A field operator flies small first-person-view (FPV) craft by hand to carry light loads to places that its crews can't reach on foot. It runs the craft itself and pays for every repair, so a crash should cost one cheap part and a short stop. It needs a 7-inch FPV quadcopter that carries the load and the battery strapped on together. The craft flies outdoors in dry weather, in air up to 35 °C. Crews pick it up by whichever end is nearest, fully loaded.

The operator keeps its six-cell packs (22.2 V, 25.2 V full, XT60 plug), its 19 mm analogue cameras (M2 threads in the sides), its 5.8 GHz video antennas (SMA) and its 868/915 MHz radios.

The maker is a small multicopter workshop that cuts flat sheet and assembles. It can't work carbon-fibre laminate. Moulds can be ordered outside if the numbers pay for them.

| Need | Target or limit |
|---|---|
| Volume | 3,000 a year |
| Propellers | 7-inch class |
| Rated payload | 1.5 kg |
| Pack and greatest payload together | 28 N |
| Total thrust, down to 21 V | at least 1.5 times the greatest loaded weight |
| Plan size, propellers turning | within 470 × 470 mm |
| Mass without pack | at most 800 g |
| Camera tilt | level to at least 35° up |
| Lifted by nose or tail, fully loaded | no damage |
| Broken rotor support | changed in 30 minutes with hand tools, no soldering |
| Works cost without pack | at most 250 dollars |

# The design

**What the loads come to**

I plan for 680 g without the pack. The greatest loaded weight is then 28 + 0.68 × 9.81 = 35 N, or 8.7 N a rotor in a hover. I size each rotor for 22 N on a full pack, 88 N in all. At full throttle the craft pulls 88 / 34.7 = 2.54 g, so the pack and payload press on their deck with 28 × 2.54 = 71 N. Lifting by one end puts 35 N on the nose or tail.

**Where the rotors stand**

Motors stand 242 mm apart across and 218 mm fore and aft. With 178 mm propellers the plan is 420 × 396 mm. A 218 mm square would be smaller, but the lens looks out between the front discs. From the lens, 242 mm leaves about 70° clear ahead and 218 mm only about 54°. The limit of 470 mm allows the wider stance.

**A frame that breaks one piece at a time**

| Option | At the brief's limits | Result |
|---|---|---|
| One X-shaped plate | blank about 280 × 250 mm; one bent limb scraps it and strips the craft | loses on repair |
| Tubes in clamps | machined clamps at both ends of every tube | loses on cost |
| Four flat arms between two plates | one arm comes out alone | chosen |

Left and right arms meet, 0.1 mm apart, on the centre line between a 3 mm belly plate and a 3 mm lower plate. Three M3 screws hold each front arm's root and two each rear one. Thrust bends each pair upward; the belly plate takes the pull, 22 × 121 / 9 = 296 N, and the lower plate takes the push. A brace under the arms ties front to rear on each side, 47 to 49 mm along the arms from the motors.

The craft stands on six bolt heads under the belly. The nuts under the braces hang 0.65 mm clear of the ground and catch it when it leans.

**Arms: stiffness settles the material**

The shank is 10 × 6 mm and leaves the plates 132 mm from the motor. At 22 N it carries 22 × 132 / 60 = 48 MPa. In aluminium 7075-T6, with a lasting strength near 160 MPa, the motor rises 1.3 mm. Phenolic laminate is about a tenth as stiff and would let it rise some 13 mm. Aluminium 4 mm thick would carry 109 MPa and rise 4.4 mm. So the dearer metal goes into the arms only, and the cheap laminate into the plates.

**The body: two decks, 35 mm apart**

The pack goes on top, because underneath it would need legs longer than the pack is thick. Eight standoffs carry the top plate. Their height comes from the rear bay, where the battery leads cross over the video transmitter and under the antenna socket with 3 mm to spare. Standoffs of 30 mm would push the socket 2 mm into the leads.

The top plate spans 61 mm between the middle standoffs and is 22.6 mm wide. Taking 71 N at mid-span, it carries 71 × 61 / 4 / 33.9 = 32 MPa at 3 mm. The lower plate, held by the nose alone, carries 35 × 48.5 / 39 = 44 MPa. I count on about 100 MPa for the laminate. Thin chin and tail plates double the lower plate's ends.

**Camera cage**

Two 2 mm cheeks screw to the camera's sides. One M2 screw a side is the pivot; the other runs in an arc that ends the tilt at 0° and 40°. Friction holds the angle. The cheeks' tabs drop into slots in both plates, and the top plate clamps them.

**Drive**

Each propeller sits directly on a bought outrunner of 900 rpm/V, which gives 0.0106 N m per ampere.

| | Torque | Motor gives |
|---|---|---|
| Hover, greatest load | about 0.11 N m | 0.27 N m steady |
| 22 N, about 27 A | 0.29 N m | 0.45 N m peak |

At 21 V thrust falls with the square of voltage to 88 × (21 / 25.2)² = 61 N. A 750 rpm/V motor would give about 42 N there, too little. The motor's own two bearings carry the rotor, and its end screw carries the thrust.

Full throttle draws about 4 × 27 = 108 A. The XT60 bears 60 A steadily and 120 A in bursts, so the flight controller must limit the total. The speed controller loses an estimated 16 W with 25 A in each channel. A finned heat sink on each face keeps the estimated rise near 40 K in the airstream; the bare board's 40 cm² would rise about 80 K.

**Pieces, materials, processes**

| Piece | Material | Process and what it asks |
|---|---|---|
| Plates, braces, cheeks | phenolic laminate | routed; no tooling, dog-boned slots |
| Arms | aluminium 7075-T6 | routed from plate, tumbled, anodised |
| Standoffs | aluminium 6061-T6 | turned from 6 mm bar |
| Propellers, two of each hand | PA6-GF30 | injection moulded; 12,000 a year from two moulds, whose price must first be set against bought propellers; draft, even walls |
| Dipole mount | TPU | moulded; lips that strip off |
| Battery pad | EPDM | laser cut from adhesive sheet |
| Heat sinks | aluminium 6063-T6 | sawn from profile, notched |
| Two circuit boards | FR4 | etched, placed, reflowed |

Motors, camera, radios, antennas, plugs and screws are bought.

**Leads and plugs**

Motor leads lie in a flat sleeve on each arm, taped and tied, and loop beside the body to the speed controller. Besides USB, the flight controller's sockets have four, five, six and eight ways. The 12 V outlet is the narrowest, so only the transmitter's plug enters it. The antenna socket's pigtail is 80 mm long, so the top plate lifts before it is unplugged.

**Assembly and an arm change**

1. Press nuts, arms, belly plate, standoffs, end plates, braces.
2. Motors, then receiver, dipole and transmitter.
3. Speed controller; solder the motor leads, then stick on the upper heat sink.
4. Flight controller: its rear plugs go in before its nuts, while the board can still be lifted over the capacitors.
5. Camera cage, top plate, antenna, and propellers last.

To change an arm, lift the top plate, undo the arm's stack nut and its root, brace and motor screws, cut the tie and tapes, and slide the arm out. The motor stays on its leads.

**Check against the brief**

| Target | Verdict |
|---|---|
| 3,000 a year | the processes suit it; routing time to be tested |
| 7-inch propellers | met, 178 mm |
| Payload 1.5 kg; 28 N with pack | met by calculation at 2.5 g: 32 of 100 MPa in the top plate, 48 of 160 MPa in the arms; the straps are not part of this design |
| Thrust 1.5 times weight at 21 V | 61 / 35 = 1.7 by calculation, but only in bursts, since it draws 108 × (21 / 25.2)² = 75 A and the plug bears 60 A steadily; no bursts while the speed controller's return copper is above 100 °C; to be tested. Steadily 53 / 35 = 1.5, only just met by calculation; if tests fall short, plug and copper must grow |
| 470 × 470 mm | met, 420 × 396 mm |
| 800 g | design mass 680 g; the aluminium arms may bring it near 730 g; to be weighed |
| Tilt to 35° | met, 0 to 40° |
| Lifted by one end | 44 MPa by calculation; to be tested |
| Arm change | no soldering: met; 30 minutes: to be tested |
| One cheap part a crash | not shown; whether an arm bends before the laminate round its screws tears must be worked out, and the arm priced |
| Operator's own equipment | XT60, SMA and 868/915 MHz: met; cameras need two M2 threads a side, 5.5 mm apart: to be asked |
| Air at 35 °C | about 75 °C on the speed controller; to be tested; the video transmitter's rise from 12 × 0.9 − 3 = 7.8 W is still to be worked out |
| 250 dollars | not costed; served by untooled flat parts, laminate plates and bought motors; all pieces must be priced before release |

Weak spots that stay open:

- Without airflow the speed controller's return copper may reach an estimated 190 °C, so there must be no long full-power runs on the bench. A thermistor on that copper reports through the harness's eighth wire, and above 100 °C the flight controller allows no bursts over 60 A. By the same estimate the copper then settles near 35 + (190 − 35) × (60 / 108)² = 83 °C. The pack's current grows with thrust to the power 1.5, so at 21 V this leaves 61 × (60 / 75)^(2/3) = 53 N, enough for a loaded hover and its steering, but only 1.5 times the weight until the copper cools. Before release the speed controller must be proved in still air. Its current reading needs calibration, and its small parts lack thermal spokes, which must be added.
- There is no fuse or main switch; the plug is the isolator. The operator must be asked whether that will do.
- A clock that stops in flight drops the craft. The flight controller's crystal is rated for a load of 12 pF, and the board's strays alone give it about 3 pF. A capacitor of 18 pF from each leg to ground makes that 18 / 2 + 3 = 12 pF. Before release the board must be tested hot and cold. Like the boards' other small parts, these capacitors and the thermistor aren't drawn.
- The lower heat sink clears the plate by 1.5 mm, and a hard knock may close that; drop tests must show whether the stack needs longer feet.
- The lens stands up to 5 mm ahead of the cheeks, and a nose hit loads the M2 pivot screws; the cheeks must reach further forward unless a sum shows that the screws bear it.
- The propellers' gates lie under their nuts and must be trimmed flush.
- The arms' first bending mode is near 65 Hz (17 N/mm under 0.1 kg), which the rotors pass as they spin up; their idle must be set clear of 65 × 60 = 3,900 rpm.

design.py (build123d, millimetres) builds the pieces and their assembly, and ends with product, the parts list, where each made piece names the folder of its shop programs. Its other words: bodies: what moves as one, the first standing still; joins: how the copies of a body hold; joints: a tree, each at 0 in the pose drawn; holds_by: the pair that keeps a setting, or hand, or load; stops: copies that meet at the end of a range; cables: drawn only; order: each copy with the way it comes from, and how far; show: about six seconds of the product at work; in_place: wound, tied or threaded where it sits; carries: the load of its use; yearly: how many are made in a year; spec: the ratings, loads, sizes and flows of such a product; drives: what moves each axis; tools: tool points with their payload; balances: it walks, flies, swims or balances. Part 1 of 2:

FILE: design.py
"""7-inch FPV quadcopter with a braced flat-plate frame, without its battery and the straps that hold it."""

import math

from build123d import *


UP = (Align.CENTER, Align.CENTER, Align.MIN)
DOWN = (Align.CENTER, Align.CENTER, Align.MAX)

# Fasteners
M3_HOLE = 3.2
M2_HOLE = 2.2
HEAD_D, HEAD_H = 5.7, 1.65  # ISO 7380 M3
COUNTERSINK_D = 6.72  # ISO 10642 M3
PRESS_NUT_HOLE, PRESS_NUT_H = 4.2, 1.5  # press nut M3; its knurl, which bites into the laminate, is drawn plain
WASHER_T, M2_WASHER_T = 0.5, 0.3  # ISO 7089

BELLY_T, ARM_T, LOWER_T, STANDOFF_H = 3, 6, 3, 35
TOP_T, BRACE_T = 3, 2.5
CHEEK_T, CHIN_T, TAIL_T = 2, 2.5, 1.5
SHEET_TOLERANCE = 0.2  # each way, on the thickness of laminate as it is sold
PAD_T = 3  # keeps the pack off the screw heads
BELLY_Z = HEAD_H
ARM_Z = BELLY_Z + BELLY_T
LOWER_Z = ARM_Z + ARM_T
DECK_Z = LOWER_Z + LOWER_T
TOP_Z = DECK_Z + STANDOFF_H
ROOF_Z = TOP_Z + TOP_T

# Plan of the frame: the right half, nose toward +y
MOTOR_X, MOTOR_Y = 121, 109
FRONT, REAR = 1, -1
ARM_ANGLE = {FRONT: 37.5, REAR: -40}
ARM_W = 10
ARM_GAP = 0.05  # between an arm's root and the centre line: left and right arm butt there
FRONT_HEEL = 5.5  # the front arms' roots reach back past the stack screws
LUG_STATION = {FRONT: 46.5, REAR: 49}  # from the motor to the middle of the brace's two screws
LUG_OFFSET, LUG_PITCH, LUG_RIM = 7.5, 7, 4
NOSE_POST, FRONT_POST, REAR_POST, TAIL_POST = (13, 65), (8, 21.5), (8, -39.5), (8, -86)
ARM_BOLT = (15, 21.5)
STANDOFF_D, STANDOFF_WAIST, STANDOFF_END, STANDOFF_THREAD, STANDOFF_DRILL = 6, 5, 4, 8, 11
BRACE_INNER, BRACE_WAIST = 81.5, 8.5
SLOT_Y, SLOT_L, SLOT_W = 44, 26.5, 6.6  # in the top plate
SMA_Y, SMA_HOLE, SMA_D, SMA_PITCH, SMA_AF = -77, 6.5, 6.35, 0.706, 8  # SMA, 1/4-36 UNS

# Camera bay: 19 mm micro camera
CAMERA_W, CAMERA_L, CAMERA_Y, CAMERA_HEIGHT = 19, 14, 74, 17.5
CAMERA_TILT, CAMERA_TILT_MAX = 10, 40
CAMERA_Z = DECK_Z + CAMERA_HEIGHT
LENS_D, LENS_FRONT = 12.5, 17
GUIDE_R = 5.5  # a second screw below the pivot runs in an arc and ends the tilt
CAMERA_BAY = 19.3  # between cheeks that stand in the middle of their slots; the thickest sheet still opens so far
TAB_SLOT_X, TAB_SLOT_W = (CAMERA_BAY + CHEEK_T) / 2, CHEEK_T + 2 * SHEET_TOLERANCE
CHEEK_X = (CAMERA_W + CHEEK_T) / 2  # the cheeks float in their slots, and the camera's screws draw them in onto its sides
TOP_TAB, FOOT_TAB = (-5.5, -1), (-2, 3)  # from the camera's pivot
TAB_PLAY, CHEEK_NIP = 0.2, 0.05  # the tabs slip into longer slots; the cheeks are taller than the standoffs, so that the top plate clamps them
FOOT_TAB_H = LOWER_T - 2 * SHEET_TOLERANCE  # stays clear of the chin plate
RELIEF_R, DOG_BONE_R, DOG_BONE_IN = 0.9, 0.8, (0.35, 0.7)  # at the tabs' roots and in the slots' corners
LEAD_IN, LEAD_IN_R = 0.3, 1  # the chamfer round each slot's mouth, and its corners

# Motor 2812, 12 slots and 14 poles, bought as a balanced unit; heights from its foot
MOTOR_BOLT_CIRCLE, MOTOR_OPENING = 19, 8  # standard 19 mm motor foot
BASE_D, BASE_T, SCALLOP_R = 29, 4, 6.5
TUBE_D, TUBE_SHOULDER_D, TUBE_BORE, TUBE_TOP = 13, 15, 5.1, 20  # holds the two bearings
RECESS_D, RECESS_DEPTH, RETAINER_D = 11, 1, 7  # for the shaft's end screw and washer
STATOR_D, STATOR_H, STATOR_Z, SLOTS = 28, 12, 7.5, 12
YOKE_D, TOOTH_W, SHOE_T, COIL_END = 16.4, 2, 0.9, 2.2
LEAD_OUT_R, LEAD_OUT_Z, AIR_GAP = 12, 2.4, 0.25
BELL_D, RING_BORE, RING_Z, RING_TOP = 33, 31.4, 5.5, 21
CAP_BORE, CAP_WEB_Z, CAP_RIM_Z, CAP_TOP_Z, CAP_TOP_D, CAP_GROOVE = 29.4, 22.6, 23.3, 24.2, 29, 0.6
SEAT_D, SEAT_Z, SERRATIONS, SERRATION_DEPTH = 13, 27.5, 12, 0.25
VENTS, VENT_W = 8, 6  # in the rim under the closed top
STUD_D, STUD_PITCH, THREAD_Z, SHAFT_TOP = 5, 0.8, 31, 42  # M5 propeller thread
CENTRE_HOLE_D, CENTRE_HOLE_DEPTH = 2, 1.5  # in the shaft's end

# Propeller 7 x 4 x 3
PROP_R, BLADES = 88.9, 3
PROP_HUB_D, PROP_HUB_H, PROP_BORE, PROP_DRAFT = 14, 7, 5.1, 1
POCKETS, POCKET_D, POCKET_R, POCKET_DEPTH = 6, 1.8, 4.7, 4.5
BLADE_Z, BLADE_LAND = 3.4, 0.6
# Sections: trailing edge (x, y), leading edge (x, y), rise from the one to the other, thickness
BLADE = [
    ((4, -4.9), (4, 4.9), 2.8, 2.8),  # the root flares into the hub
    ((9, -4.1), (9, 4.1), 3.4, 2.8),
    ((15, -5.2), (15, 5), 4.4, 2.6),
    ((23, -7.4), (23, 6.3), 5.3, 2.3),
    ((33, -8.8), (33, 7.3), 5.6, 2.1),
    ((44, -8.8), (44, 7.4), 5.4, 1.9),
    ((55, -8), (55, 7), 4.4, 1.7),
    ((66, -6.7), (66, 6.2), 3.2, 1.5),
    ((77, -5.1), (76, 4.9), 2.1, 1.3),
    ((PROP_R, -3), (86, 3.3), 1.2, 1.1),
]
# Rotors: name, side, end, spin seen from above (1 is anticlockwise), angle of the first blade
ROTORS = [("front left", -1, FRONT, -1, -2.5), ("front right", 1, FRONT, 1, 58.5), ("rear right", 1, REAR, -1, 59), ("rear left", -1, REAR, 1, -2)]

# Board stack: standard 30.5 mm square
STACK_Y, STACK_PITCH, BOARD_T, BOARD_HOLE = -5, 30.5, 1.6, 4
GROMMET_D, GROMMET_FLANGE, STACK_FOOT_H, STACK_SPACER_H = 6.5, 2, 3, 7
ESC_W, ESC_L, ESC_TAB_W, ESC_TAB_END, FC_W = 42, 40, 36, -30.5, 37
ESC_Z = DECK_Z + PRESS_NUT_H + STACK_FOOT_H + GROMMET_FLANGE
FC_Z = ESC_Z + BOARD_T + 2 * GROMMET_FLANGE + STACK_SPACER_H
PHASE_PITCH, PHASE_PAD_X, PHASE_PAD = 4, 19.2, 2.6
SOLDER_H = 2.5  # the bead on each motor pad
PHASE_Y = [(2.5 - k) * PHASE_PITCH for k in range(6)]
FET_X, FET_W, FET_H = 14, 3.3, 1
BATTERY_PAD, BATTERY_PAD_SIZE, BATTERY_HOLE = (4.4, -24.5), (5, 8), 2.9
THERMAL_PAD_T, THERMAL_PAD_W, THERMAL_PAD_L = 0.5, 3, 23.4
SINK_W, SINK_L, SINK_BASE, SINK_H, FINS, FIN_T = 31, 27, 1.4, 3.5, 11, 1  # one on each face of the speed controller
SINK_NOTCH_D = GROMMET_D + 0.2  # its corners are cut away round the four grommets
SOCKET_L, SOCKET_H, PLUG_OUT, PLUG_GRIP = 4.25, 2.9, 2, 0.03  # JST SH, 1.0 pitch
HARNESS_WAYS, CAMERA_WAYS, SIGNAL_WAYS, TRANSMITTER_WAYS = 8, 6, 5, 4  # each outlet has a width of its own; the 12 V one is the narrowest, so that no plug but the transmitter's goes into it
ESC_SOCKET_Y, FC_SOCKET_Y, TRANSMITTER_SOCKET_X, RECEIVER_SOCKET_X = 18.5, 17.8, 7.5, -7  # the sockets' mouths
USB_W, USB_L, USB_H, USB_X = 8.94, 7.35, 3.26, -19  # USB-C
CAPACITOR_D, CAPACITOR_L, CAPACITOR_AT = 10, 12.5, (12.5, -25)  # one stands on each side of the battery's pads
CAPACITOR_PITCH, CAPACITOR_LEG, CAPACITOR_HOLE = 5, 0.6, 0.9

# Rear bay
VTX_Y, VTX_W, VTX_L, VTX_H, VTX_PITCH, VTX_SPACER_H = -56.5, 28, 25, 8, 20, 8  # standard 20 mm square, 4 above the receiver
VTX_Z = DECK_Z + VTX_SPACER_H
VTX_THREAD = 7
MMCX_AT, MMCX_H, PIGTAIL_LOOP_R = (10, 3), 6, 8  # the pigtail is 80 long, so that the top plate can be lifted and the plug reached
RECEIVER_Y, RECEIVER_W, RECEIVER_L, RECEIVER_H = -60.5, 11, 14, 4
DIPOLE_Y, DIPOLE_SPAN, DIPOLE_BARREL, DIPOLE_HEIGHT = -74, 109, 4, 3.5
DIPOLE_LOOP_R, DIPOLE_LOOP_OUT = 4, 4.5  # the dipole's lead is 40 long, so that it can be plugged into the receiver before either is fitted
MOUNT_T, MOUNT_SLEEVE_D, MOUNT_SLEEVE_H, MOUNT_GRIP = 1.5, 8.6, 4, 0.3
CRADLE_IN, CRADLE_OUT, CRADLE_W, CRADLE_MOUTH, CRADLE_H = 5, 12.5, 6.6, 3.2, 5.5
DIPOLE_TIE_X, TIE_SLOT = 7, (3.6, 1.8)  # a tie over each cradle and through the lower plate
SMA_NUT_H, SMA_PLUG_Z, SMA_PLUG_H, SMA_THREAD_H = 1.8, 2.8, 7, 6.7
WHIP_D, WHIP_BEND_R, WHIP_L, WHIP_LEAN, WHIP_SWING = 3.2, 10, 120, 37, 7.5
ANTENNA_HEAD_D, ANTENNA_HEAD_H = 17.5, 17
XT60_W, XT60_H, XT60_L, XT60_PITCH, XT60_SHEATH = 15.6, 8.2, 16, 7.2, 7  # XT60
XT60_GRIP_W, XT60_GRIP_L, XT60_GRIP_DEPTH = 8, 12, 0.3  # a sunk panel in each broad face
XT60_AT, XT60_SWING, XT60_RISE = (6.5, -101.5, 46), 10, 40

# Leads
PHASE_WIRE, BATTERY_WIRE, SIGNAL_WIRE = 2.3, 4, 0.9
TWIST_FROM, TWIST_PITCH, TWIST_TURNS, TWIST_R = -10, 15, 2, 0.7  # the camera's lead
ARCH_Y, ARCH_Z, ARCH_R = 37, CAMERA_Z + 12, 28  # its crown and its radius
SLEEVE_FROM, SLEEVE_TO, SLEEVE_W, SLEEVE_H, SLEEVE_WALL = 18, 116, 8.4, 3.4, 0.35
TIE_STATION, TIE_W, TIE_T = 24.5, 2.5, 0.8
TAPE_STATIONS, TAPE_W, TAPE_T = (29.5, 112), 6, 0.5  # round arm and sleeve, at the sleeve's two ends
LEAD_Z = VTX_Z + VTX_H + 5.5 + BATTERY_WIRE / 2  # the battery's leads pass clear over the transmitter's fins
WRAP_Z, WRAP_SWING, WRAP_RISE = 39, 26, 17  # and are taped together where they are tied to the right tail standoff
WRAP_W, WRAP_H = 2 * BATTERY_WIRE + 2 * TAPE_T + 0.1, BATTERY_WIRE + 2 * TAPE_T
WRAP_OFFSET = (STANDOFF_WAIST + WRAP_W) / 2 + TIE_T


def outline(corners):
    """A flat face through corners (x, y, radius), anticlockwise."""
    with BuildSketch(mode=Mode.PRIVATE) as sketch:
        with BuildLine():
            FilletPolyline([c[:2] for c in corners], radius=[c[2] for c in corners], close=True)
        make_face()
    return sketch.sketch


def symmetric(right):
    """The corners of a right half, from its rear to its front, and their mirror images."""
    return right + [(-x, y, r) for x, y, r in reversed(right) if x]


def pairs(*places):
    return [(side * x, y) for x, y in places for side in (1, -1)]


def square(pitch, y=0):
    return pairs((pitch / 2, y + pitch / 2), (pitch / 2, y - pitch / 2))


def on_arm(end, station, offset=0, side=1):
    """The place that lies station from the motor along an arm, and offset from its axis toward the brace."""
    a = math.radians(abs(ARM_ANGLE[end]))
    return side * (MOTOR_X - station * math.cos(a) + offset * math.sin(a)), end * (MOTOR_Y - station * math.sin(a) - offset * math.cos(a))


def in_arm(end, x, y):
    """A place of the frame's plan as the right arm has it: origin at the motor, +x outward."""
    v = Vector(x - MOTOR_X, y - end * MOTOR_Y).rotate(Axis.Z, -ARM_ANGLE[end])
    return v.X, v.Y


def arm_edge(end, x, offset):
    """Where the line offset from the right arm's axis crosses x."""
    a = math.radians(abs(ARM_ANGLE[end]))
    return on_arm(end, (MOTOR_X + offset * math.sin(a) - x) / math.cos(a), offset)


def lug_holes(end, side=1):
    return [on_arm(end, LUG_STATION[end] + k * LUG_PITCH / 2, LUG_OFFSET, side) for k in (-1, 1)]


POSTS = pairs(NOSE_POST, FRONT_POST, REAR_POST, TAIL_POST)
STACK_HOLES = square(STACK_PITCH, STACK_Y)
STACK_FRONT, STACK_REAR = STACK_HOLES[0], STACK_HOLES[2]
BRACE_HOLES = [p for side in (1, -1) for end in (FRONT, REAR) for p in lug_holes(end, side)]
CAMERA_SCREWS = [(side, z) for side in (1, -1) for z in (0, -GUIDE_R)]
MOTOR_HOLES = square(MOTOR_BOLT_CIRCLE / math.sqrt(2))


# ---------------------------------------------------------------- frame


def arm(end, root, bolts):
    """root: the corners between the shank's edges, from the outer edge round to the brace's side."""
    edge, lug, half = ARM_W / 2, LUG_STATION[end], LUG_PITCH / 2
    pad = [(-21, edge, 10), (-10.5, 11, 4), (-3.5, 11.5, 2), (0, 10, 2.5), (3.5, 11.5, 2), (10.5, 10.5, 4), (12.5, 6.5, 3), (21.5, 2.5, 2.5)]
    ear = [(-lug - half - 8, edge, 4), (-lug - half - 3, LUG_OFFSET + LUG_RIM, 3.5), (-lug + half + 3, LUG_OFFSET + LUG_RIM, 3.5), (-lug + half + 9, edge, 4)]
    corners = [(x, -end * y, r) for x, y, r in ear + pad] + [(x, end * y, r) for x, y, r in reversed(pad)] + [(*in_arm(end, x, y), r) for x, y, r in root]
    with BuildPart() as part:
        with BuildSketch():
            add(outline(corners[::end]))
            add(outline([(11.5, -4.5, 1.6), (21, 0, 1.6), (11.5, 4.5, 1.6)]), mode=Mode.SUBTRACT)  # window in the skid
        extrude(amount=ARM_T)
        with Locations((0, 0, ARM_T)):
            Hole(MOTOR_OPENING / 2)
            with Locations(*MOTOR_HOLES, *[in_arm(end, *p) for p in lug_holes(end) + bolts]):
                Hole(M3_HOLE / 2)
    return part.part


def make_front_arm():
    root = [(*arm_edge(FRONT, 7, -ARM_W / 2), 4), (ARM_GAP, 27.8, 1), (ARM_GAP, FRONT_HEEL, 1), (19.5, FRONT_HEEL, 4.5), (*arm_edge(FRONT, 19.5, ARM_W / 2), 3)]
    return arm(FRONT, root, [FRONT_POST, ARM_BOLT, STACK_FRONT])


def make_rear_arm():
    root = [(*arm_edge(REAR, 16, -ARM_W / 2), 2.2), (12.3, -32, 4), (12.3, -43.7, 4), (ARM_GAP, -43.7, 1), (ARM_GAP, -11.8, 1), (*arm_edge(REAR, 13, ARM_W / 2), 4)]
    return arm(REAR, root, [REAR_POST, STACK_REAR])


def make_brace():
    waist = BRACE_INNER + BRACE_WAIST
    with BuildPart() as brace:
        with BuildSketch():
            add(outline([(BRACE_INNER, -72.5, 3), (97, -85.5, 2), (waist, -22, 200), (waist, 22, 200), (97.5, 86.5, 2), (BRACE_INNER, 75, 3)]))
            add(outline([(90, 56, 0.85), (91.8, 56, 0.85), (93.5, 71.5, 1), (90, 68.5, 1)]), mode=Mode.SUBTRACT)
            add(outline([(88.6, -63.5, 1), (92.1, -66, 1), (90.4, -50, 0.85), (88.6, -50, 0.85)]), mode=Mode.SUBTRACT)
        extrude(amount=BRACE_T)
        with Locations(*[(x, y, BRACE_T) for x, y in BRACE_HOLES if x > 0]):
            Hole(PRESS_NUT_HOLE / 2)
    return brace.part


def slots_for(tab):
    """The middles and the length of the two slots that take this tab of each cheek."""
    return pairs((TAB_SLOT_X, CAMERA_Y + sum(tab) / 2)), tab[1] - tab[0] + TAB_PLAY


def tab_slots(tab):
    """Dog-boned, so that a tab's square corners go in."""
    places, length = slots_for(tab)
    with BuildSketch(mode=Mode.PRIVATE) as slots:
        with Locations(*places):
            Rectangle(TAB_SLOT_W, length)
            with GridLocations(TAB_SLOT_W - 2 * DOG_BONE_IN[0], length - 2 * DOG_BONE_IN[1], 2, 2):
                Circle(DOG_BONE_R)
    return slots.sketch


def slot_mouths(tab, z):
    """The outer edges of the slots' lead-ins, on a plate's face at z."""
    places, length = slots_for(tab)
    with BuildSketch(Plane.XY.offset(z), mode=Mode.PRIVATE) as mouths:
        with Locations(*places):
            RectangleRounded(TAB_SLOT_W + 2 * LEAD_IN, length + 2 * LEAD_IN, LEAD_IN_R)
    return mouths.sketch


def make_top_plate():
    """Its underside up."""
    right = [(0, -82, 2), (7.6, -93, 1.5), (12, -86.5, 6), (12.3, -77.5, 8), (9.7, -71.5, 6), (13.2, -38, 10), (11.3, -27, 10), (11.3, 16, 6), (13.4, 25, 10),
             (13.4, 57.5, 8), (16.8, 62, 5), (16.8, 68.5, 6), (10.8, 78, 1.5), (7.4, 77, 1), (7.4, 66.3, 5.5)]
    with BuildPart() as plate:
        with BuildSketch():
            add(outline(symmetric(right)))
            with Locations((0, SLOT_Y)):
                SlotOverall(SLOT_L, SLOT_W, rotation=90, mode=Mode.SUBTRACT)
            add(tab_slots(TOP_TAB), mode=Mode.SUBTRACT)
        extrude(amount=TOP_T)
        extrude(slot_mouths(TOP_TAB, TOP_T), amount=-2 * LEAD_IN, taper=45, mode=Mode.SUBTRACT)
        with Locations((0, 0, TOP_T)):
            with Locations(*POSTS):
                Hole(M3_HOLE / 2)
            with Locations((0, SMA_Y)):
                Hole(SMA_HOLE / 2)
    return plate.part


NOSE = [(16.8, 68.5, 6), (13.5, 81.5, 3), (7.5, 81.5, 2), (4, 78.5, 3)]
TAIL = [(3.5, -88, 2), (5.5, -90.5, 2), (12, -90.5, 4)]


def make_lower_plate():
    right = TAIL + [(12, -80, 5), (10, -72, 4), (14.5, -69.5, 2.5), (14.5, -36, 8), (20, -25, 5), (20, -16, 4), (16, -12, 3), (16, 2, 3), (20, 6, 4), (20, 25, 4),
                    (13, 33, 6), (13, 57.5, 8), (16.8, 62, 5)] + NOSE
    with BuildPart() as plate:
        with BuildSketch():
            add(outline(symmetric(right)))
            add(tab_slots(FOOT_TAB), mode=Mode.SUBTRACT)
            with Locations((0, CAMERA_Y - 6)):
                SlotOverall(12, 9, rotation=90, mode=Mode.SUBTRACT)
            with Locations((0, DIPOLE_Y)), GridLocations(2 * DIPOLE_TIE_X, CRADLE_W + TIE_SLOT[1], 2, 2):
                RectangleRounded(*TIE_SLOT, 0.8, mode=Mode.SUBTRACT)  # for the dipole's ties
        extrude(amount=LOWER_T)
        extrude(slot_mouths(FOOT_TAB, LOWER_T), amount=-2 * LEAD_IN, taper=45, mode=Mode.SUBTRACT)
        with Locations((0, 0, LOWER_T)):
            with Locations(*POSTS):
                Hole(M3_HOLE / 2)
            with Locations(*STACK_HOLES, *pairs(ARM_BOLT)):
                Hole(PRESS_NUT_HOLE / 2)
            with Locations(*square(VTX_PITCH, VTX_Y)):
                Hole(M2_HOLE / 2)
    return plate.part


def make_belly_plate():
    """Its underside up"""
    right = [(12.3, -43.7, 4), (12.3, -33, 6), (20, -25, 5), (20, -16, 4), (14, -10, 5), (14, 0, 5), (20, FRONT_HEEL, 4), (20, 26.5, 4)]
    with BuildPart() as plate:
        with BuildSketch():
            add(outline(symmetric(right)))
        extrude(amount=BELLY_T)
        with Locations((0, 0, BELLY_T)):
            with Locations(*pairs(FRONT_POST, ARM_BOLT, REAR_POST)):
                Hole(M3_HOLE / 2)
            with Locations(*STACK_HOLES):
                CounterSinkHole(M3_HOLE / 2, COUNTERSINK_D / 2, counter_sink_angle=90)
    return plate.part


def make_chin_plate():
    with BuildPart() as plate:
        with BuildSketch():
            add(outline(symmetric([(0, 65, 6), (16.8, 58, 4)] + NOSE)))
            with Locations(*pairs((4, 71.5))):
                RectangleRounded(5, 7, 1.5, mode=Mode.SUBTRACT)
        extrude(amount=CHIN_T)
        with Locations((0, 0, CHIN_T)), Locations(*pairs(NOSE_POST)):
            Hole(M3_HOLE / 2)
    return plate.part


def make_tail_plate():
    with BuildPart() as plate:
        with BuildSketch():
            add(outline(symmetric(TAIL + [(12, -80.5, 4), (5.5, -80.5, 2), (3.5, -82, 2)])))
        extrude(amount=TAIL_T)
        with Locations((0, 0, TAIL_T)), Locations(*pairs(TAIL_POST)):
            Hole(M3_HOLE / 2)
    return plate.part


def make_cheek():
    """x forward from the camera's pivot, y up from the lower plate."""
    back, shoulder = TOP_TAB[0], STANDOFF_H + CHEEK_NIP
    with BuildPart() as cheek:
        with BuildSketch():
            add(outline([(back, 0, 0), (FOOT_TAB[0], 0, 0), (FOOT_TAB[0], -FOOT_TAB_H, 0.6), (FOOT_TAB[1], -FOOT_TAB_H, 0.6), (FOOT_TAB[1], 0, 0), (7.5, 0, 1), (14, CAMERA_HEIGHT, 6),
                         (4.5, shoulder, 1), (TOP_TAB[1], shoulder, 0), (TOP_TAB[1], STANDOFF_H + TOP_T, 0.5), (back, STANDOFF_H + TOP_T, 0.5)]))
            with Locations((FOOT_TAB[0] - 0.5, -0.5), (FOOT_TAB[1] + 0.5, -0.5), (TOP_TAB[1] + 0.5, shoulder + 0.5)):
                Circle(RELIEF_R, mode=Mode.SUBTRACT)  # reliefs at the tabs' roots
            with BuildLine(mode=Mode.PRIVATE):
                guide = CenterArc((0, CAMERA_HEIGHT), GUIDE_R, -89, CAMERA_TILT_MAX - 2)
            SlotArc(guide, M2_HOLE, mode=Mode.SUBTRACT)
            with Locations((0.5, CAMERA_HEIGHT + 6.5)):
                SlotOverall(6.5, M2_HOLE, rotation=35, mode=Mode.SUBTRACT)  # for cameras of other heights
        extrude(amount=CHEEK_T)
        with Locations((0, CAMERA_HEIGHT, CHEEK_T)):
            Hole(M2_HOLE / 2)
    return cheek.part


def turned(points):
    """A section (radius, z) to revolve about z."""
    with BuildSketch(Plane.XZ, mode=Mode.PRIVATE) as section:
        with BuildLine():
            Polyline(points, close=True)
        make_face()
    return section.sketch


def make_standoff():
    r, waist, step = STANDOFF_D / 2, STANDOFF_WAIST / 2, STANDOFF_END
    half = [(0, STANDOFF_DRILL + 0.75), (1.25, STANDOFF_DRILL), (1.25, STANDOFF_THREAD), (1.5, STANDOFF_THREAD), (1.5, 0), (r - 0.3, 0), (r, 0.3), (r, step), (waist, step + 1.5)]
    with BuildPart() as standoff:
        revolve(turned(half + [(x, STANDOFF_H - z) for x, z in reversed(half)]), Axis.Z)
    return standoff.part


def make_battery_pad():
    right = [(0, -40.8, 4), (4, -42, 2), (6.6, -45.5, 2), (3.4, -59.5, 3), (9.2, -66.5, 0.8), (10.4, -62, 3), (12.9, -38, 8), (10.8, -28, 10), (10.8, 18.5, 0.6), (9, 18.5, 0.6), (0, 8, 0.6)]
    windows = [[(2.4, 5.2), (7.8, -1.8), (7.8, 11.8)], [(1, -5.8), (7.6, -5.8), (1, 2.8)], [(1, -17.4), (7, -8.2), (1, -8.2)], [(2, -19.4), (7.8, -29), (7.8, -10.4)], [(1, -36.6), (4, -36.6), (7.4, -32), (1, -21.4)]]
    with BuildPart() as pad:
        with BuildSketch():
            add(outline(symmetric(right)))
            for window in windows:
                for side in (1, -1):
                    add(outline([(side * x, y, 0.5) for x, y in window[::side]]), mode=Mode.SUBTRACT)
            with Locations(*pairs(REAR_POST)):
                Circle(HEAD_D / 2 + 0.25, mode=Mode.SUBTRACT)
        extrude(amount=PAD_T)
    return pad.part


def make_dipole_mount():
    """Origin under the dipole; two sleeves grip the tail standoffs"""
    posts = pairs((TAIL_POST[0], TAIL_POST[1] - DIPOLE_Y))
    with BuildPart() as mount:
        with BuildSketch():
            with Locations((0, (posts[0][1] + CRADLE_W / 2) / 2)):
                RectangleRounded(2 * TAIL_POST[0] + 3, CRADLE_W / 2 - posts[0][1] - 1, 1)
            with Locations((0, CRADLE_W / 2)):
                Rectangle(2 * CRADLE_IN - 3, 2, align=(Align.CENTER, Align.MAX))  # under the dipole's feed
            with Locations(*pairs((DIPOLE_TIE_X, -CRADLE_W / 2))):
                Rectangle(*TIE_SLOT, align=(Align.CENTER, Align.MAX), mode=Mode.SUBTRACT)  # the ties pass here
        extrude(amount=MOUNT_T)
        with BuildSketch():
            with Locations(*posts):
                Circle(MOUNT_SLEEVE_D / 2)
        extrude(amount=MOUNT_SLEEVE_H, taper=1)
        with BuildSketch():
            with Locations(*pairs(((CRADLE_IN + CRADLE_OUT) / 2, 0))):
                Rectangle(CRADLE_OUT - CRADLE_IN, CRADLE_W)
        extrude(amount=CRADLE_H, taper=1)
        with BuildSketch(Plane.YZ):
            with Locations((0, DIPOLE_HEIGHT)):
                Circle((DIPOLE_BARREL - MOUNT_GRIP) / 2)
                Rectangle(CRADLE_MOUTH, CRADLE_H, align=(Align.CENTER, Align.MIN))
            with Locations((0, CRADLE_H - 0.5)):
                Polygon((-CRADLE_MOUTH / 2, 0), (CRADLE_MOUTH / 2, 0), (CRADLE_MOUTH / 2 + 0.6, 1), (-CRADLE_MOUTH / 2 - 0.6, 1), align=None)  # lead-in
        extrude(amount=CRADLE_OUT + 1, both=True, mode=Mode.SUBTRACT)
        with Locations(*[(x, y, MOUNT_SLEEVE_H) for x, y in posts]):
            CounterSinkHole((STANDOFF_D - MOUNT_GRIP) / 2, STANDOFF_D / 2 + 0.2)
    return mount.part


# ---------------------------------------------------------------- motor and propeller


def make_motor_base():
    recess, bore, tube = RECESS_D / 2, TUBE_BORE / 2, TUBE_D / 2
    section = [(recess, 0), (BASE_D / 2 - 0.3, 0), (BASE_D / 2, 0.3), (BASE_D / 2, BASE_T - 1), (BASE_D / 2 - 1, BASE_T), (TUBE_SHOULDER_D / 2, BASE_T), (TUBE_SHOULDER_D / 2, STATOR_Z), (tube, STATOR_Z),
               (tube, TUBE_TOP), (bore, TUBE_TOP), (bore, RECESS_DEPTH), (recess, RECESS_DEPTH)]
    with BuildPart() as base:
        revolve(turned(section), Axis.Z)
        with PolarLocations(BASE_D / 2, 4):
            Cylinder(SCALLOP_R, BASE_T, align=UP, mode=Mode.SUBTRACT)  # air and leads pass between four feet
        with Locations(*MOTOR_HOLES):
            Cylinder(1.5, BASE_T, align=UP, mode=Mode.SUBTRACT)  # M3
    return base.part


def make_stator_core():
    with BuildPart() as core:
        with BuildSketch(Plane.XY.offset(STATOR_Z)):
            Circle(STATOR_D / 2)
            Circle(STATOR_D / 2 - SHOE_T, mode=Mode.SUBTRACT)
            with PolarLocations(STATOR_D / 2, SLOTS, 180 / SLOTS):
                Rectangle(4, 1.6, mode=Mode.SUBTRACT)  # slot mouths
            with PolarLocations((YOKE_D + STATOR_D - SHOE_T) / 4 - 0.2, SLOTS):
                Rectangle((STATOR_D - YOKE_D) / 2, TOOTH_W)
            Circle(YOKE_D / 2)
            Circle(TUBE_D / 2, mode=Mode.SUBTRACT)
        extrude(amount=STATOR_H)
    return core.part


def make_windings():
    inner, outer, middle = YOKE_D / 2 + 0.2, STATOR_D / 2 - SHOE_T - 0.4, STATOR_Z + STATOR_H / 2
    with BuildPart() as coil:
        for r, wide in ((inner, 4.2), (outer, 6.2)):
            with BuildSketch(Plane.YZ.offset(r)):
                with Locations((0, middle)):
                    RectangleRounded(wide, STATOR_H + 2 * COIL_END, 1.8)
        loft()
        with Locations((inner, 0, middle)):
            Box(STATOR_D, TOOTH_W, STATOR_H, mode=Mode.SUBTRACT)
    with BuildPart() as windings:
        with PolarLocations(0, SLOTS):
            add(coil.part)
        with BuildSketch(Plane.XY.offset(STATOR_Z - COIL_END - 0.5)):
            Circle(outer - 1)
            Circle(inner + 1, mode=Mode.SUBTRACT)  # the links between the coils
        extrude(amount=0.8)
        with Locations((1 - LEAD_OUT_R, 0, LEAD_OUT_Z - 1.4)):
            Box(2, 3 * PHASE_WIRE + 0.6, STATOR_Z - COIL_END - LEAD_OUT_Z + 1.4, align=UP)  # where the three leads are spliced on
    return windings.part


def make_flux_ring():
    r, bore, magnets, top = BELL_D / 2, RING_BORE / 2, STATOR_D / 2 + AIR_GAP, STATOR_Z + STATOR_H
    with BuildPart() as ring:
        revolve(turned([(bore, RING_Z), (r, RING_Z), (r, RING_TOP), (CAP_BORE / 2, RING_TOP), (magnets, top), (magnets, STATOR_Z), (bore, STATOR_Z)]), Axis.Z)  # with its magnets
    return ring.part


def make_bell_cap():
    r, bore, top = BELL_D / 2, STUD_D / 2, CAP_TOP_D / 2
    section = [(bore, CAP_WEB_Z), (CAP_BORE / 2, CAP_WEB_Z), (CAP_BORE / 2, RING_TOP), (r, RING_TOP), (r, CAP_RIM_Z), (top, CAP_TOP_Z),
               (top - CAP_GROOVE, CAP_TOP_Z - CAP_GROOVE), (top - 2 * CAP_GROOVE, CAP_TOP_Z), (SEAT_D / 2, CAP_TOP_Z), (SEAT_D / 2, SEAT_Z), (bore, SEAT_Z)]
    with BuildPart() as cap:
        revolve(turned(section), Axis.Z)
        with BuildSketch(Plane.XY.offset(CAP_WEB_Z)):
            with PolarLocations(r, VENTS):
                Rectangle(VENT_W, VENT_W)  # the bell throws its cooling air out here
        extrude(amount=RING_TOP - CAP_WEB_Z, mode=Mode.SUBTRACT)
        for k in range(SERRATIONS // 2):  # the serrated seat drives the propeller
            with BuildSketch(Plane.YZ.rotated((0, 0, k * 360 / SERRATIONS))):
                Polygon((0, SEAT_Z - SERRATION_DEPTH), (1, SEAT_Z + 1 - SERRATION_DEPTH), (-1, SEAT_Z + 1 - SERRATION_DEPTH), align=None)
            extrude(amount=SEAT_D / 2 + 1, both=True, mode=Mode.SUBTRACT)
    return cap.part


def make_motor_shaft():
    r, washer, seat = STUD_D / 2, RETAINER_D / 2, RECESS_DEPTH - WASHER_T
    section = [(0, seat), (washer, seat), (washer, RECESS_DEPTH), (r, RECESS_DEPTH), (r, TUBE_TOP), (washer, TUBE_TOP), (washer, CAP_WEB_Z), (r, CAP_WEB_Z), (r, SHAFT_TOP - 0.6), (r - 0.6, SHAFT_TOP),
               (CENTRE_HOLE_D / 2, SHAFT_TOP), (0, SHAFT_TOP - CENTRE_HOLE_DEPTH)]
    with BuildPart() as shaft:
        revolve(turned(section), Axis.Z)
        with Locations(Pos(0, 0, seat) * Rot(0, 180, 0)):
            add(make_button_screw(6))  # the end screw
    return shaft.part


def on_chord(row, t, above=0):
    """The point at t along a blade section's chord (0 trailing edge, 1 leading edge), above its line."""
    (x0, y0), (x1, y1), rise, _ = row
    return Vector(x0 + t * (x1 - x0), y0 + t * (y1 - y0), BLADE_Z + (t - 0.5) * rise + above)


def blade_section(row):
    """A nearly flat-bottomed aerofoil with a land at each edge."""
    fullness = [(0, 0), (0.2, 0.42), (0.45, 0.83), (0.68, 1), (0.86, 0.8), (0.96, 0.38), (1, 0)]
    crown = row[3] - BLADE_LAND
    back = [on_chord(row, t, BLADE_LAND / 2 + 0.85 * crown * f) for t, f in fullness]
    face = [on_chord(row, t, -BLADE_LAND / 2 - 0.15 * crown * f) for t, f in fullness]
    steps = [t for t, _ in fullness]
    return Face(Wire([Edge.make_spline(back, parameters=steps), Edge.make_line(back[-1], face[-1]), Edge.make_spline(face, parameters=steps), Edge.make_line(face[0], back[0])]))


def make_propeller_ccw():
    with BuildPart() as blade:
        loft([blade_section(row) for row in BLADE])
    with BuildPart() as propeller:
        with BuildSketch():
            Circle(PROP_HUB_D / 2)
        extrude(amount=PROP_HUB_H, taper=PROP_DRAFT)
        fillet(propeller.edges().sort_by(Axis.Z)[-1], 0.6)
        with PolarLocations(0, BLADES):
            add(blade.part)
        Cylinder(PROP_BORE / 2, PROP_HUB_H, align=UP, mode=Mode.SUBTRACT)  # M5 propeller shaft
        with PolarLocations(POCKET_R, POCKETS, 30):
            Cone(POCKET_D / 2, POCKET_D / 2 - 0.1, POCKET_DEPTH, align=UP, mode=Mode.SUBTRACT)  # even walls in the hub
    return propeller.part


def make_propeller_cw():
    with BuildPart() as propeller:
        add(make_propeller_ccw())
        mirror(about=Plane.XZ, mode=Mode.REPLACE)
    return propeller.part


# ---------------------------------------------------------------- boards


def make_speed_controller():
    w, front, tab = ESC_W / 2, ESC_L / 2, ESC_TAB_W / 2
    with BuildPart() as board:
        with BuildSketch():
            add(outline(symmetric([(tab, ESC_TAB_END, 5.5), (tab, -front, 2), (w, 3 - front, 2), (w, front, 4)])))
            with Locations(*square(STACK_PITCH)):
                Circle(BOARD_HOLE / 2, mode=Mode.SUBTRACT)
            with Locations(*pairs(BATTERY_PAD)):
                Circle(BATTERY_HOLE / 2, mode=Mode.SUBTRACT)  # plated, for the battery's leads
            with Locations(*pairs(CAPACITOR_AT)), GridLocations(CAPACITOR_PITCH, 0, 2, 1):
                Circle(CAPACITOR_HOLE / 2, mode=Mode.SUBTRACT)  # plated, for the capacitors' legs
        extrude(amount=BOARD_T)
    return board.part


def make_flight_controller():
    with BuildPart() as board:
        with BuildSketch():
            RectangleRounded(FC_W, FC_W, 3)
            with Locations(*square(STACK_PITCH)):
                Circle(BOARD_HOLE / 2, mode=Mode.SUBTRACT)
        extrude(amount=BOARD_T)
    return board.part


def sink_section():
    """The corners of the heat sink's profile, across and up."""
    pitch, corners = (SINK_W - FIN_T) / (FINS - 1), [(-SINK_W / 2, 0), (SINK_W / 2, 0)]
    for k in range(FINS):
        x = SINK_W / 2 - k * pitch
        corners += [(x, SINK_BASE)] * (k > 0) + [(x, SINK_H), (x - FIN_T, SINK_H)] + [(x - FIN_T, SINK_BASE)] * (k < FINS - 1)
    return corners


def make_heat_sink():
    with BuildPart() as sink:
        with BuildSketch(Plane.XZ):
            Polygon(*sink_section(), align=None)
        extrude(amount=SINK_L / 2, both=True)
        with Locations(*square(STACK_PITCH)):
            Cylinder(SINK_NOTCH_D / 2, SINK_H, align=UP, mode=Mode.SUBTRACT)
    return sink.part


# ---------------------------------------------------------------- bought parts


def block(length, width, height, radius=0):
    with BuildPart() as part:
        Box(length, width, height, align=UP)
        if radius:
            fillet(part.edges().filter_by(Axis.Y), radius)
    return part.part


def sleeve(outside, bore, height):
    with BuildPart() as part:
        Cylinder(outside / 2, height, align=UP)
        Cylinder(bore / 2, height, align=UP, mode=Mode.SUBTRACT)
    return part.part


def hexagon(across_flats, z=0):
    with BuildSketch(Plane.XY.offset(z), mode=Mode.PRIVATE) as sketch:
        RegularPolygon(across_flats / 2, 6, major_radius=False)
    return sketch.sketch


def make_button_screw(length):  # ISO 7380 M3
    with BuildPart() as screw:
        with BuildSketch(Plane.XZ):
            with BuildLine():
                Polyline((1.2, HEAD_H), (0, HEAD_H), (0, -length), (1.15, -length), (1.5, 0.36 - length), (1.5, 0), (HEAD_D / 2, 0), (HEAD_D / 2, 0.25))
                RadiusArc((HEAD_D / 2, 0.25), (1.2, HEAD_H), -3.2)
            make_face()
        revolve(axis=Axis.Z)
        extrude(hexagon(2, HEAD_H), amount=-1.1, mode=Mode.SUBTRACT)
    return screw.part


def make_countersunk_screw(length):  # ISO 10642 M3
    with BuildPart() as screw:
        revolve(turned([(0, -length), (1.2, -length), (1.5, 0.3 - length), (1.5, 1.5 - COUNTERSINK_D / 2), (COUNTERSINK_D / 2, 0), (0, 0)]), Axis.Z)
        extrude(hexagon(2), amount=-1.1, mode=Mode.SUBTRACT)
    return screw.part


def make_cap_screw(length):  # ISO 4762 M2
    with BuildPart() as screw:
        revolve(turned([(0, -length), (0.76, -length), (1, 0.24 - length), (1, 0), (1.9, 0), (1.9, 1.8), (1.75, 2), (0, 2)]), Axis.Z)
        extrude(hexagon(1.5, 2), amount=-1.1, mode=Mode.SUBTRACT)
    return screw.part


def nut(bore, across_flats, height, collar=0):
    with BuildPart() as part:
        extrude(hexagon(across_flats), amount=height)
        flat, edge = across_flats / 2, across_flats / 14
        revolve(turned([(0, 0), (flat, 0), (1.17 * flat, edge), (1.17 * flat, height - edge), (flat, height), (0, height)]), Axis.Z, mode=Mode.INTERSECT)
        if collar:
            with Locations((0, 0, height)):
                Cone(0.94 * flat, 0.8 * flat, collar, align=UP)  # holds the nylon ring
        Cylinder(bore / 2, height + collar, align=UP, mode=Mode.SUBTRACT)
    return part.part


def make_press_nut():
    with BuildPart() as part:
        revolve(turned([(1.5, -0.9), (PRESS_NUT_HOLE / 2, -0.9), (PRESS_NUT_HOLE / 2, 0), (3.15, 0), (3.15, PRESS_NUT_H), (1.5, PRESS_NUT_H)]), Axis.Z)
    return part.part


def make_grommet():
    r, groove, top = GROMMET_D / 2, BOARD_HOLE / 2, BOARD_T + GROMMET_FLANGE
    with BuildPart() as grommet:
        revolve(turned([(1.55, -GROMMET_FLANGE), (r - 0.4, -GROMMET_FLANGE), (r, 0.4 - GROMMET_FLANGE), (r, 0), (groove, 0), (groove, BOARD_T), (r, BOARD_T), (r, top - 0.4), (r - 0.4, top), (1.55, top)]), Axis.Z)
    return grommet.part


def make_socket(ways):
    """JST SH, side entry: the mouth at y = 0 faces +y"""
    with BuildPart() as socket:
        Box(ways + 2, SOCKET_L, SOCKET_H, align=(Align.CENTER, Align.MAX, Align.MIN))
        with Locations((0, 0, 0.5)):
            Box(ways + 0.7, 3, 1.9, align=(Align.CENTER, Align.MAX, Align.MIN), mode=Mode.SUBTRACT)
            Box(ways + 1.3, 3, 0.6, align=(Align.CENTER, Align.MAX, Align.MIN), mode=Mode.SUBTRACT)  # keyways
    return socket.part


def make_plug(ways):
    with BuildPart() as plug:
        with Locations((0, 0, 0.5)):
            Box(ways + 0.7, 3, 1.9 + PLUG_GRIP, align=(Align.CENTER, Align.MAX, Align.MIN))
            Box(ways + 1.2, 3, 0.55, align=(Align.CENTER, Align.MAX, Align.MIN))  # keys
        with Locations((0, 0, 0.2)):
            Box(ways + 1.6, PLUG_OUT, SOCKET_H - 0.4, align=(Align.CENTER, Align.MIN, Align.MIN))
    return plug.part


def make_usb_socket():
    """The mouth at y = 0 faces +y."""
    with BuildPart() as socket:
        with BuildSketch(Plane.XZ), Locations((0, USB_H / 2)):
            RectangleRounded(USB_W, USB_H, 1.3)
        extrude(amount=USB_L)
        with BuildSketch(Plane.XZ), Locations((0, USB_H / 2)):
            RectangleRounded(8.34, 2.56, 1.1)
            Rectangle(6.7, 0.7, mode=Mode.SUBTRACT)  # tongue
        extrude(amount=6.2, mode=Mode.SUBTRACT)
    return socket.part


def make_capacitor():
    """Along z, its legs toward -z"""
    with BuildPart() as capacitor:
        Cylinder(CAPACITOR_D / 2, CAPACITOR_L, align=UP)
        fillet(capacitor.edges().filter_by(GeomType.CIRCLE), 0.6)
        with Locations(*pairs((CAPACITOR_PITCH / 2, 0))):
            Cylinder(CAPACITOR_LEG / 2, BOARD_T + 1, align=DOWN)
    return capacitor.part


def make_solder_bead():
    """Over the bared end of a motor's lead; the lead's strands in it are left out"""
    with BuildPart() as bead:
        Cylinder(PHASE_PAD / 2, SOLDER_H, align=UP)
        fillet(bead.edges().sort_by(Axis.Z)[-1], 0.4 * PHASE_PAD)
    return bead.part


def make_camera():
    """Origin on the pivot, looking along +y."""
    w, back = CAMERA_W / 2, CAMERA_L / 2
    with BuildPart() as camera:
        Box(CAMERA_W, CAMERA_L, CAMERA_W)
        fillet(camera.edges().filter_by(Axis.Y), 2.5)
        chamfer(camera.faces().sort_by(Axis.Y)[-1].edges(), 2.2)
        with BuildSketch(Plane.XY):
            Polygon((0, back), (5.3, back), (5.3, back + 1.5), (LENS_D / 2, LENS_FRONT - 3), (LENS_D / 2, LENS_FRONT), (4.5, LENS_FRONT), (4.5, LENS_FRONT - 1.5), (0, LENS_FRONT - 1.5), align=None)
        revolve(axis=Axis.Y)
        with Locations((0, -back, 0)):
            Box(6, 2, 3)  # its connector
        with Locations(*[(side * w, 0, z) for side, z in CAMERA_SCREWS]):
            Cylinder(1, 8, rotation=(0, 90, 0), mode=Mode.SUBTRACT)  # M2
    return camera.part


def make_lens():
    with BuildPart() as lens:
        with BuildSketch(Plane.XY):
            with BuildLine():
                Polyline((0, LENS_FRONT + 0.2), (0, LENS_FRONT - 1.5), (4.5, LENS_FRONT - 1.5), (4.5, LENS_FRONT - 1))
                RadiusArc((4.5, LENS_FRONT - 1), (0, LENS_FRONT + 0.2), -9)
            make_face()
        revolve(axis=Axis.Y)
    return lens.part


def make_transmitter():
    with BuildPart() as case:
        with BuildSketch():
            RectangleRounded(VTX_W, VTX_L, 1.5)
        extrude(amount=VTX_H)
        with Locations((0, 0, VTX_H)), GridLocations(2.2, 0, 7, 1):
            Box(1.2, VTX_L, 3, align=DOWN, mode=Mode.SUBTRACT)  # cooling fins
        with Locations(*square(VTX_PITCH)):
            Cylinder(1, VTX_THREAD, align=UP, mode=Mode.SUBTRACT)  # M2
        with Locations((*MMCX_AT, VTX_H)):
            Cylinder(1.8, MMCX_H, align=UP)  # MMCX socket with the pigtail's right-angle plug in it
    return case.part


def make_dipole():
    """Along x, its feed toward +y."""
    tip, barrel = DIPOLE_SPAN / 2, DIPOLE_BARREL / 2
    half = [(tip, 0), (tip, 1.1), (tip - 10, 1.1), (tip - 10.5, 0.75), (CRADLE_OUT + 4, 0.75), (CRADLE_OUT + 0.5, barrel)]
    with BuildPart() as dipole:
        with BuildSketch():
            Polygon(*half, *[(-x, y) for x, y in reversed(half)], align=None)
        revolve(axis=Axis.X)
        Cylinder(1.3, 3, rotation=(-90, 0, 0), align=UP)
    return dipole.part


def make_sma_socket():
    """z = 0 is the top plate's underside."""
    with BuildPart() as socket:
        Cylinder(SMA_D / 2, TOP_T + SMA_THREAD_H, align=UP)
        extrude(hexagon(SMA_AF), amount=-1.8)
        Box(5.5, 5.5, 6.5, align=DOWN)
        with Locations((0, 0, -4.3)):
            Cylinder(1.4, 6, rotation=(-90, 0, 0), align=UP)  # crimped on the pigtail
    return socket.part


def make_sma_plug():
    with BuildPart() as plug:
        add(nut(WHIP_D, SMA_AF, SMA_PLUG_H))
        Cylinder(SMA_D / 2, SMA_THREAD_H - SMA_PLUG_Z + 0.6, align=UP, mode=Mode.SUBTRACT)
    return plug.part

def make_video_antenna():
    """From the top of its plug; it leans toward -y."""
    lean = math.radians(WHIP_LEAN)
    knee = Vector(0, -WHIP_BEND_R * (1 - math.cos(lean)), WHIP_BEND_R * math.sin(lean))
    along = Plane(knee, x_dir=(1, 0, 0), z_dir=(0, -math.sin(lean), math.cos(lean)))
    with BuildPart() as antenna:
        with BuildSketch():
            Circle(WHIP_D / 2 + 0.8)
        revolve(axis=Axis((0, -WHIP_BEND_R, 0), (1, 0, 0)), revolution_arc=WHIP_LEAN)
        Cylinder(WHIP_D / 2, 2, align=DOWN)
        r, top = ANTENNA_HEAD_D / 2, WHIP_L + ANTENNA_HEAD_H
        with BuildSketch(Plane(knee, x_dir=(1, 0, 0), z_dir=-along.y_dir)):
            add(outline([(0, 0, 0), (WHIP_D / 2 + 0.8, 0, 0), (WHIP_D / 2 + 0.8, 9, 2), (WHIP_D / 2, 12, 2), (WHIP_D / 2, WHIP_L - 1, 1), (r, WHIP_L, 2.5), (r, top, 0.8), (r - 1.2, top, 0), (r - 1.2, top - 0.3, 0), (0, top - 0.3, 0)]))
        revolve(axis=Axis(knee, along.z_dir))
    return antenna.part


def xt60_face(z, less=0):
    w, h = XT60_W / 2 - less, XT60_H / 2 - less
    with BuildSketch(Plane.XY.offset(z), mode=Mode.PRIVATE) as sketch:
        add(outline([(-w, -h, 0.5), (w - 2.6, -h, 0.5), (w, 2.6 - h, 0.5), (w, h - 2.6, 0.5), (w - 2.6, h, 0.5), (-w, h, 0.5)]))
    return sketch.sketch


def make_xt60_body():
    """Along z, the leads come in at z = 0."""
    with BuildPart() as body:
        extrude(xt60_face(XT60_SHEATH), amount=XT60_L)
        extrude(xt60_face(XT60_SHEATH + XT60_L, 0.9), amount=-8, mode=Mode.SUBTRACT)
        with Locations(*[(x, y, XT60_SHEATH) for x, y in pairs((XT60_PITCH / 2, 0))]):
            Cylinder(1.75, XT60_L - 1.5, align=UP)  # pins
        with Locations(*[(0, side * XT60_H / 2, XT60_SHEATH + XT60_L / 2) for side in (1, -1)]):
            Box(XT60_GRIP_W, 2 * XT60_GRIP_DEPTH, XT60_GRIP_L, mode=Mode.SUBTRACT)
    return body.part


def make_xt60_sheath():
    with BuildPart() as sheath:
        loft([xt60_face(0, 0.9), xt60_face(XT60_SHEATH, 0.2)])
    return sheath.part


def make_lead_sleeve():
    with BuildPart() as braid:
        with BuildSketch(Plane.YZ), Locations((0, SLEEVE_H / 2)):
            SlotOverall(SLEEVE_W, SLEEVE_H)
            SlotOverall(SLEEVE_W - 2 * SLEEVE_WALL, SLEEVE_H - 2 * SLEEVE_WALL, mode=Mode.SUBTRACT)
        extrude(amount=SLEEVE_TO - SLEEVE_FROM)
    return braid.part


def round_the_arm(thickness):
    """A band round an arm along x and the sleeve on it; z = 0 is the arm's top."""
    w, s, t = ARM_W / 2, SLEEVE_W / 2 + 0.3, thickness
    with BuildSketch(Plane.YZ, mode=Mode.PRIVATE) as band:
        add(outline(symmetric([(w + t, -ARM_T - t, t), (w + t, 0.1, t), (s + t, SLEEVE_H + t, 1.7 + t)])))
        add(outline(symmetric([(w, -ARM_T, 0), (w, 0, 0), (s, SLEEVE_H, 1.7)])), mode=Mode.SUBTRACT)
    return band.sketch


def tie_head(plane):
    """The ratchet head of a tie, standing on a plane just outside what the tie holds."""
    with BuildPart(mode=Mode.PRIVATE) as head:
        with BuildSketch(plane):
            RectangleRounded(4.4, 4.6, 0.8)
        extrude(amount=2.8)
    return head.part


def make_cable_tie():
    with BuildPart() as tie:
        extrude(round_the_arm(TIE_T), amount=TIE_W / 2, both=True)
        add(tie_head(Plane.XY.offset(-ARM_T - 0.1).reverse()))
    return tie.part


def make_arm_tape():
    with BuildPart() as tape:
        extrude(round_the_arm(TAPE_T), amount=TAPE_W / 2, both=True)
    return tape.part


def make_dipole_tie():
    """Over a cradle and through the lower plate; z = 0 is the plate's underside"""
    w, top, t = CRADLE_W / 2, LOWER_T + CRADLE_H, TIE_T
    with BuildPart() as tie:
        with BuildSketch(Plane.YZ):
            add(outline(symmetric([(w + t, -t, t), (w + t, top + t, t)])))
            add(outline(symmetric([(w, 0, 0), (w, top, 0)])), mode=Mode.SUBTRACT)
        extrude(amount=TIE_W / 2, both=True)
        add(tie_head(Plane.XY.offset(-0.1).reverse()))
    return tie.part


def make_lead_wrap():
    """Round the battery's two leads, which run along y"""
    with BuildPart() as wrap:
        with BuildSketch(Plane.XZ):
            SlotOverall(WRAP_W, WRAP_H)
            SlotOverall(WRAP_W - 2 * TAPE_T, WRAP_H - 2 * TAPE_T, mode=Mode.SUBTRACT)
        extrude(amount=TAPE_W / 2, both=True)
    return wrap.part


def make_lead_tie():
    """A figure of eight round the standoff, at the origin, and the wrap on its -x side"""
    r = STANDOFF_WAIST / 2
    with BuildPart() as tie:
        with BuildSketch(Plane.XZ.rotated((-WRAP_RISE, 0, 0))), Locations((-WRAP_OFFSET, 0)):
            SlotOverall(WRAP_W + 2 * TIE_T - 0.1, WRAP_H + 2 * TIE_T)
            SlotOverall(WRAP_W, WRAP_H, mode=Mode.SUBTRACT)
        extrude(amount=TIE_W / 2, both=True)
        Cylinder(r + TIE_T, TIE_W)
        Cylinder(r, TIE_W, mode=Mode.SUBTRACT)
        add(tie_head(Plane.XZ.rotated((0, 0, 180 - WRAP_SWING)).offset(r + 0.1)))
    return tie.part


# ---------------------------------------------------------------- places

FLIP = Rot(0, 180, 0)


def motor_place(side, end):
    """The motor's foot; +x points outward along its arm."""
    return Location((side * MOTOR_X, end * MOTOR_Y, LOWER_Z), (0, 0, ARM_ANGLE[end] if side > 0 else 180 - ARM_ANGLE[end]))


def arm_place(side, end):
    return motor_place(side, end) * (Pos(0, 0, -ARM_T) if side > 0 else Rot(180, 0, 0))


MOTORS = [motor_place(side, end) for _, side, end, _, _ in ROTORS]
PROPELLERS = [Location((side * MOTOR_X, end * MOTOR_Y, LOWER_Z + SEAT_Z), (0, 0, angle)) for _, side, end, _, angle in ROTORS]
ESC, FC = Pos(0, STACK_Y, ESC_Z), Pos(0, STACK_Y, FC_Z)
ON_BOARD = Pos(0, 0, BOARD_T)
ESC_FACES = [ESC * ON_BOARD, ESC * FLIP]
HARNESS_SOCKETS = [ESC * ON_BOARD * Pos(0, ESC_SOCKET_Y), FC * Pos(0, FC_SOCKET_Y) * FLIP]
CAMERA_SOCKET = FC * ON_BOARD * Pos(0, FC_SOCKET_Y)
TRANSMITTER_SOCKET, RECEIVER_SOCKET = (FC * ON_BOARD * Pos(x, -FC_SOCKET_Y) * Rot(0, 0, 180) for x in (TRANSMITTER_SOCKET_X, RECEIVER_SOCKET_X))
CAMERA = Pos(0, CAMERA_Y, CAMERA_Z) * Rot(CAMERA_TILT, 0, 0)
CAMERA_SEATS = [CAMERA * Pos(side * (CHEEK_X + CHEEK_T / 2), 0, z) * Rot(0, side * 90, 0) for side, z in CAMERA_SCREWS]
ANTENNA = Pos(0, SMA_Y, ROOF_Z + SMA_PLUG_Z) * Rot(0, 0, WHIP_SWING)
ANCHOR = Pos(*TAIL_POST, WRAP_Z) * Rot(0, 0, WRAP_SWING)
WRAP = ANCHOR * Pos(-WRAP_OFFSET, 0) * Rot(-WRAP_RISE, 0, 0)
XT60 = Pos(XT60_AT) * Rot(0, 0, XT60_SWING) * Rot(90 - XT60_RISE, 0, 0) * Rot(0, 0, 180)

if __name__ == "__main__":
    front_arm, rear_arm, brace, cheek, standoff = make_front_arm(), make_rear_arm(), make_brace(), make_cheek(), make_standoff()
    base, core, windings, ring, cap, shaft = make_motor_base(), make_stator_core(), make_windings(), make_flux_ring(), make_bell_cap(), make_motor_shaft()
    ccw, cw, m2_washer = make_propeller_ccw(), make_propeller_cw(), sleeve(5, M2_HOLE, M2_WASHER_T)
    m3x8, m3x10, m3x14, m3x18, m3x40 = *(make_button_screw(length) for length in (8, 10, 14, 18)), make_countersunk_screw(40)
    m2x5, m2x16, press_nut, prop_nut, stack_nut = make_cap_screw(5), make_cap_screw(16), make_press_nut(), nut(STUD_D, 8, 4.7, 1.5), nut(3, 5.5, 2.4, 1.6)
    grommet, stack_foot, stack_spacer, vtx_spacer = make_grommet(), sleeve(6, M3_HOLE, STACK_FOOT_H), sleeve(6, M3_HOLE, STACK_SPACER_H), sleeve(4, M2_HOLE, VTX_SPACER_H)
    transistor, thermal_pad, heat_sink, capacitor = block(FET_W, FET_W, FET_H), block(THERMAL_PAD_W, THERMAL_PAD_L, THERMAL_PAD_T), make_heat_sink(), make_capacitor()
    harness_socket, harness_plug = make_socket(HARNESS_WAYS), make_plug(HARNESS_WAYS)
    lead_sleeve, tie, tape, dipole_tie, solder_bead = make_lead_sleeve(), make_cable_tie(), make_arm_tape(), make_dipole_tie(), make_solder_bead()
    assembly = Compound(children=[
        Pos(0, 0, LOWER_Z) * make_lower_plate(),  # Lower plate-1
        Pos(0, 0, ARM_Z) * FLIP * make_belly_plate(),  # Belly plate-1
        Pos(0, 0, ROOF_Z) * FLIP * make_top_plate(),  # Top plate-1
        Pos(0, 0, LOWER_Z - CHIN_T) * make_chin_plate(),  # Chin plate-1
        Pos(0, 0, LOWER_Z - TAIL_T) * make_tail_plate(),  # Tail plate-1
        *[arm_place(side, FRONT) * front_arm for side in (-1, 1)],  # Front arm
        *[arm_place(side, REAR) * rear_arm for side in (1, -1)],  # Rear arm
        Pos(0, 0, ARM_Z - BRACE_T) * brace,  # Brace-1
        Pos(0, 0, ARM_Z) * FLIP * brace,  # Brace-2
        *[Pos(side * CHEEK_X - CHEEK_T / 2, CAMERA_Y, DECK_Z) * Plane.YZ.location * cheek for side in (1, -1)],  # Camera cheek
        *[Pos(x, y, DECK_Z) * standoff for x, y in POSTS],  # Standoff
        Pos(0, 0, ROOF_Z) * make_battery_pad(),  # Battery pad-1
        *[Pos(x, y, ROOF_Z) * m3x8 for x, y in POSTS],  # Top screw
        *[Pos(x, y, LOWER_Z - t) * FLIP * m3x10 for post, t in ((NOSE_POST, CHIN_T), (TAIL_POST, TAIL_T)) for x, y in pairs(post)],  # Lip screw
        *[Pos(x, y, BELLY_Z) * FLIP * m3x18 for x, y in pairs(FRONT_POST, REAR_POST)],  # Post bolt
        *[Pos(x, y, BELLY_Z) * FLIP * m3x14 for x, y in pairs(ARM_BOLT)],  # Arm bolt
        *[Pos(x, y, BELLY_Z) * FLIP * m3x40 for x, y in pairs(STACK_FRONT)],  # Front stack screw
        *[Pos(x, y, BELLY_Z) * FLIP * m3x40 for x, y in pairs(STACK_REAR)],  # Rear stack screw
        *[Pos(x, y, DECK_Z) * press_nut for x, y in STACK_HOLES + pairs(ARM_BOLT)],  # Plate nut
        *[Pos(x, y, LOWER_Z) * m3x10 for x, y in BRACE_HOLES],  # Brace screw
        *[Pos(x, y, ARM_Z - BRACE_T) * FLIP * press_nut for x, y in BRACE_HOLES],  # Brace nut
        *[motor * base for motor in MOTORS],  # Motor base
        *[motor * core for motor in MOTORS],  # Stator core
        *[motor * windings for motor in MOTORS],  # Stator windings
        *[motor * shaft for motor in MOTORS],  # Motor shaft
        *[motor * cap for motor in MOTORS],  # Bell cap
        *[motor * ring for motor in MOTORS],  # Flux ring
        *[motor * Pos(x, y, -ARM_T) * FLIP * m3x10 for motor in MOTORS for x, y in MOTOR_HOLES],  # Motor screw
        *[place * cw for place in PROPELLERS[0::2]],  # Propeller CW
        *[place * ccw for place in PROPELLERS[1::2]],  # Propeller CCW
        *[place * Pos(0, 0, PROP_HUB_H) * prop_nut for place in PROPELLERS],  # Propeller nut
        *[motor * Pos(-SLEEVE_TO, 0, 0) * lead_sleeve for motor in MOTORS],  # Lead sleeve
        *[motor * Pos(-TIE_STATION, 0, 0) * tie for motor in MOTORS],  # Cable tie
        *[motor * Pos(-station, 0, 0) * tape for motor in MOTORS for station in TAPE_STATIONS],  # Arm tape
        ESC * make_speed_controller(),  # Speed controller board-1
        *[face * Pos(side * FET_X, y) * transistor for face in ESC_FACES for side in (1, -1) for y in PHASE_Y],  # Power transistor
        *[face * Pos(side * FET_X, 0, FET_H) * thermal_pad for face in ESC_FACES for side in (1, -1)],  # Thermal pad
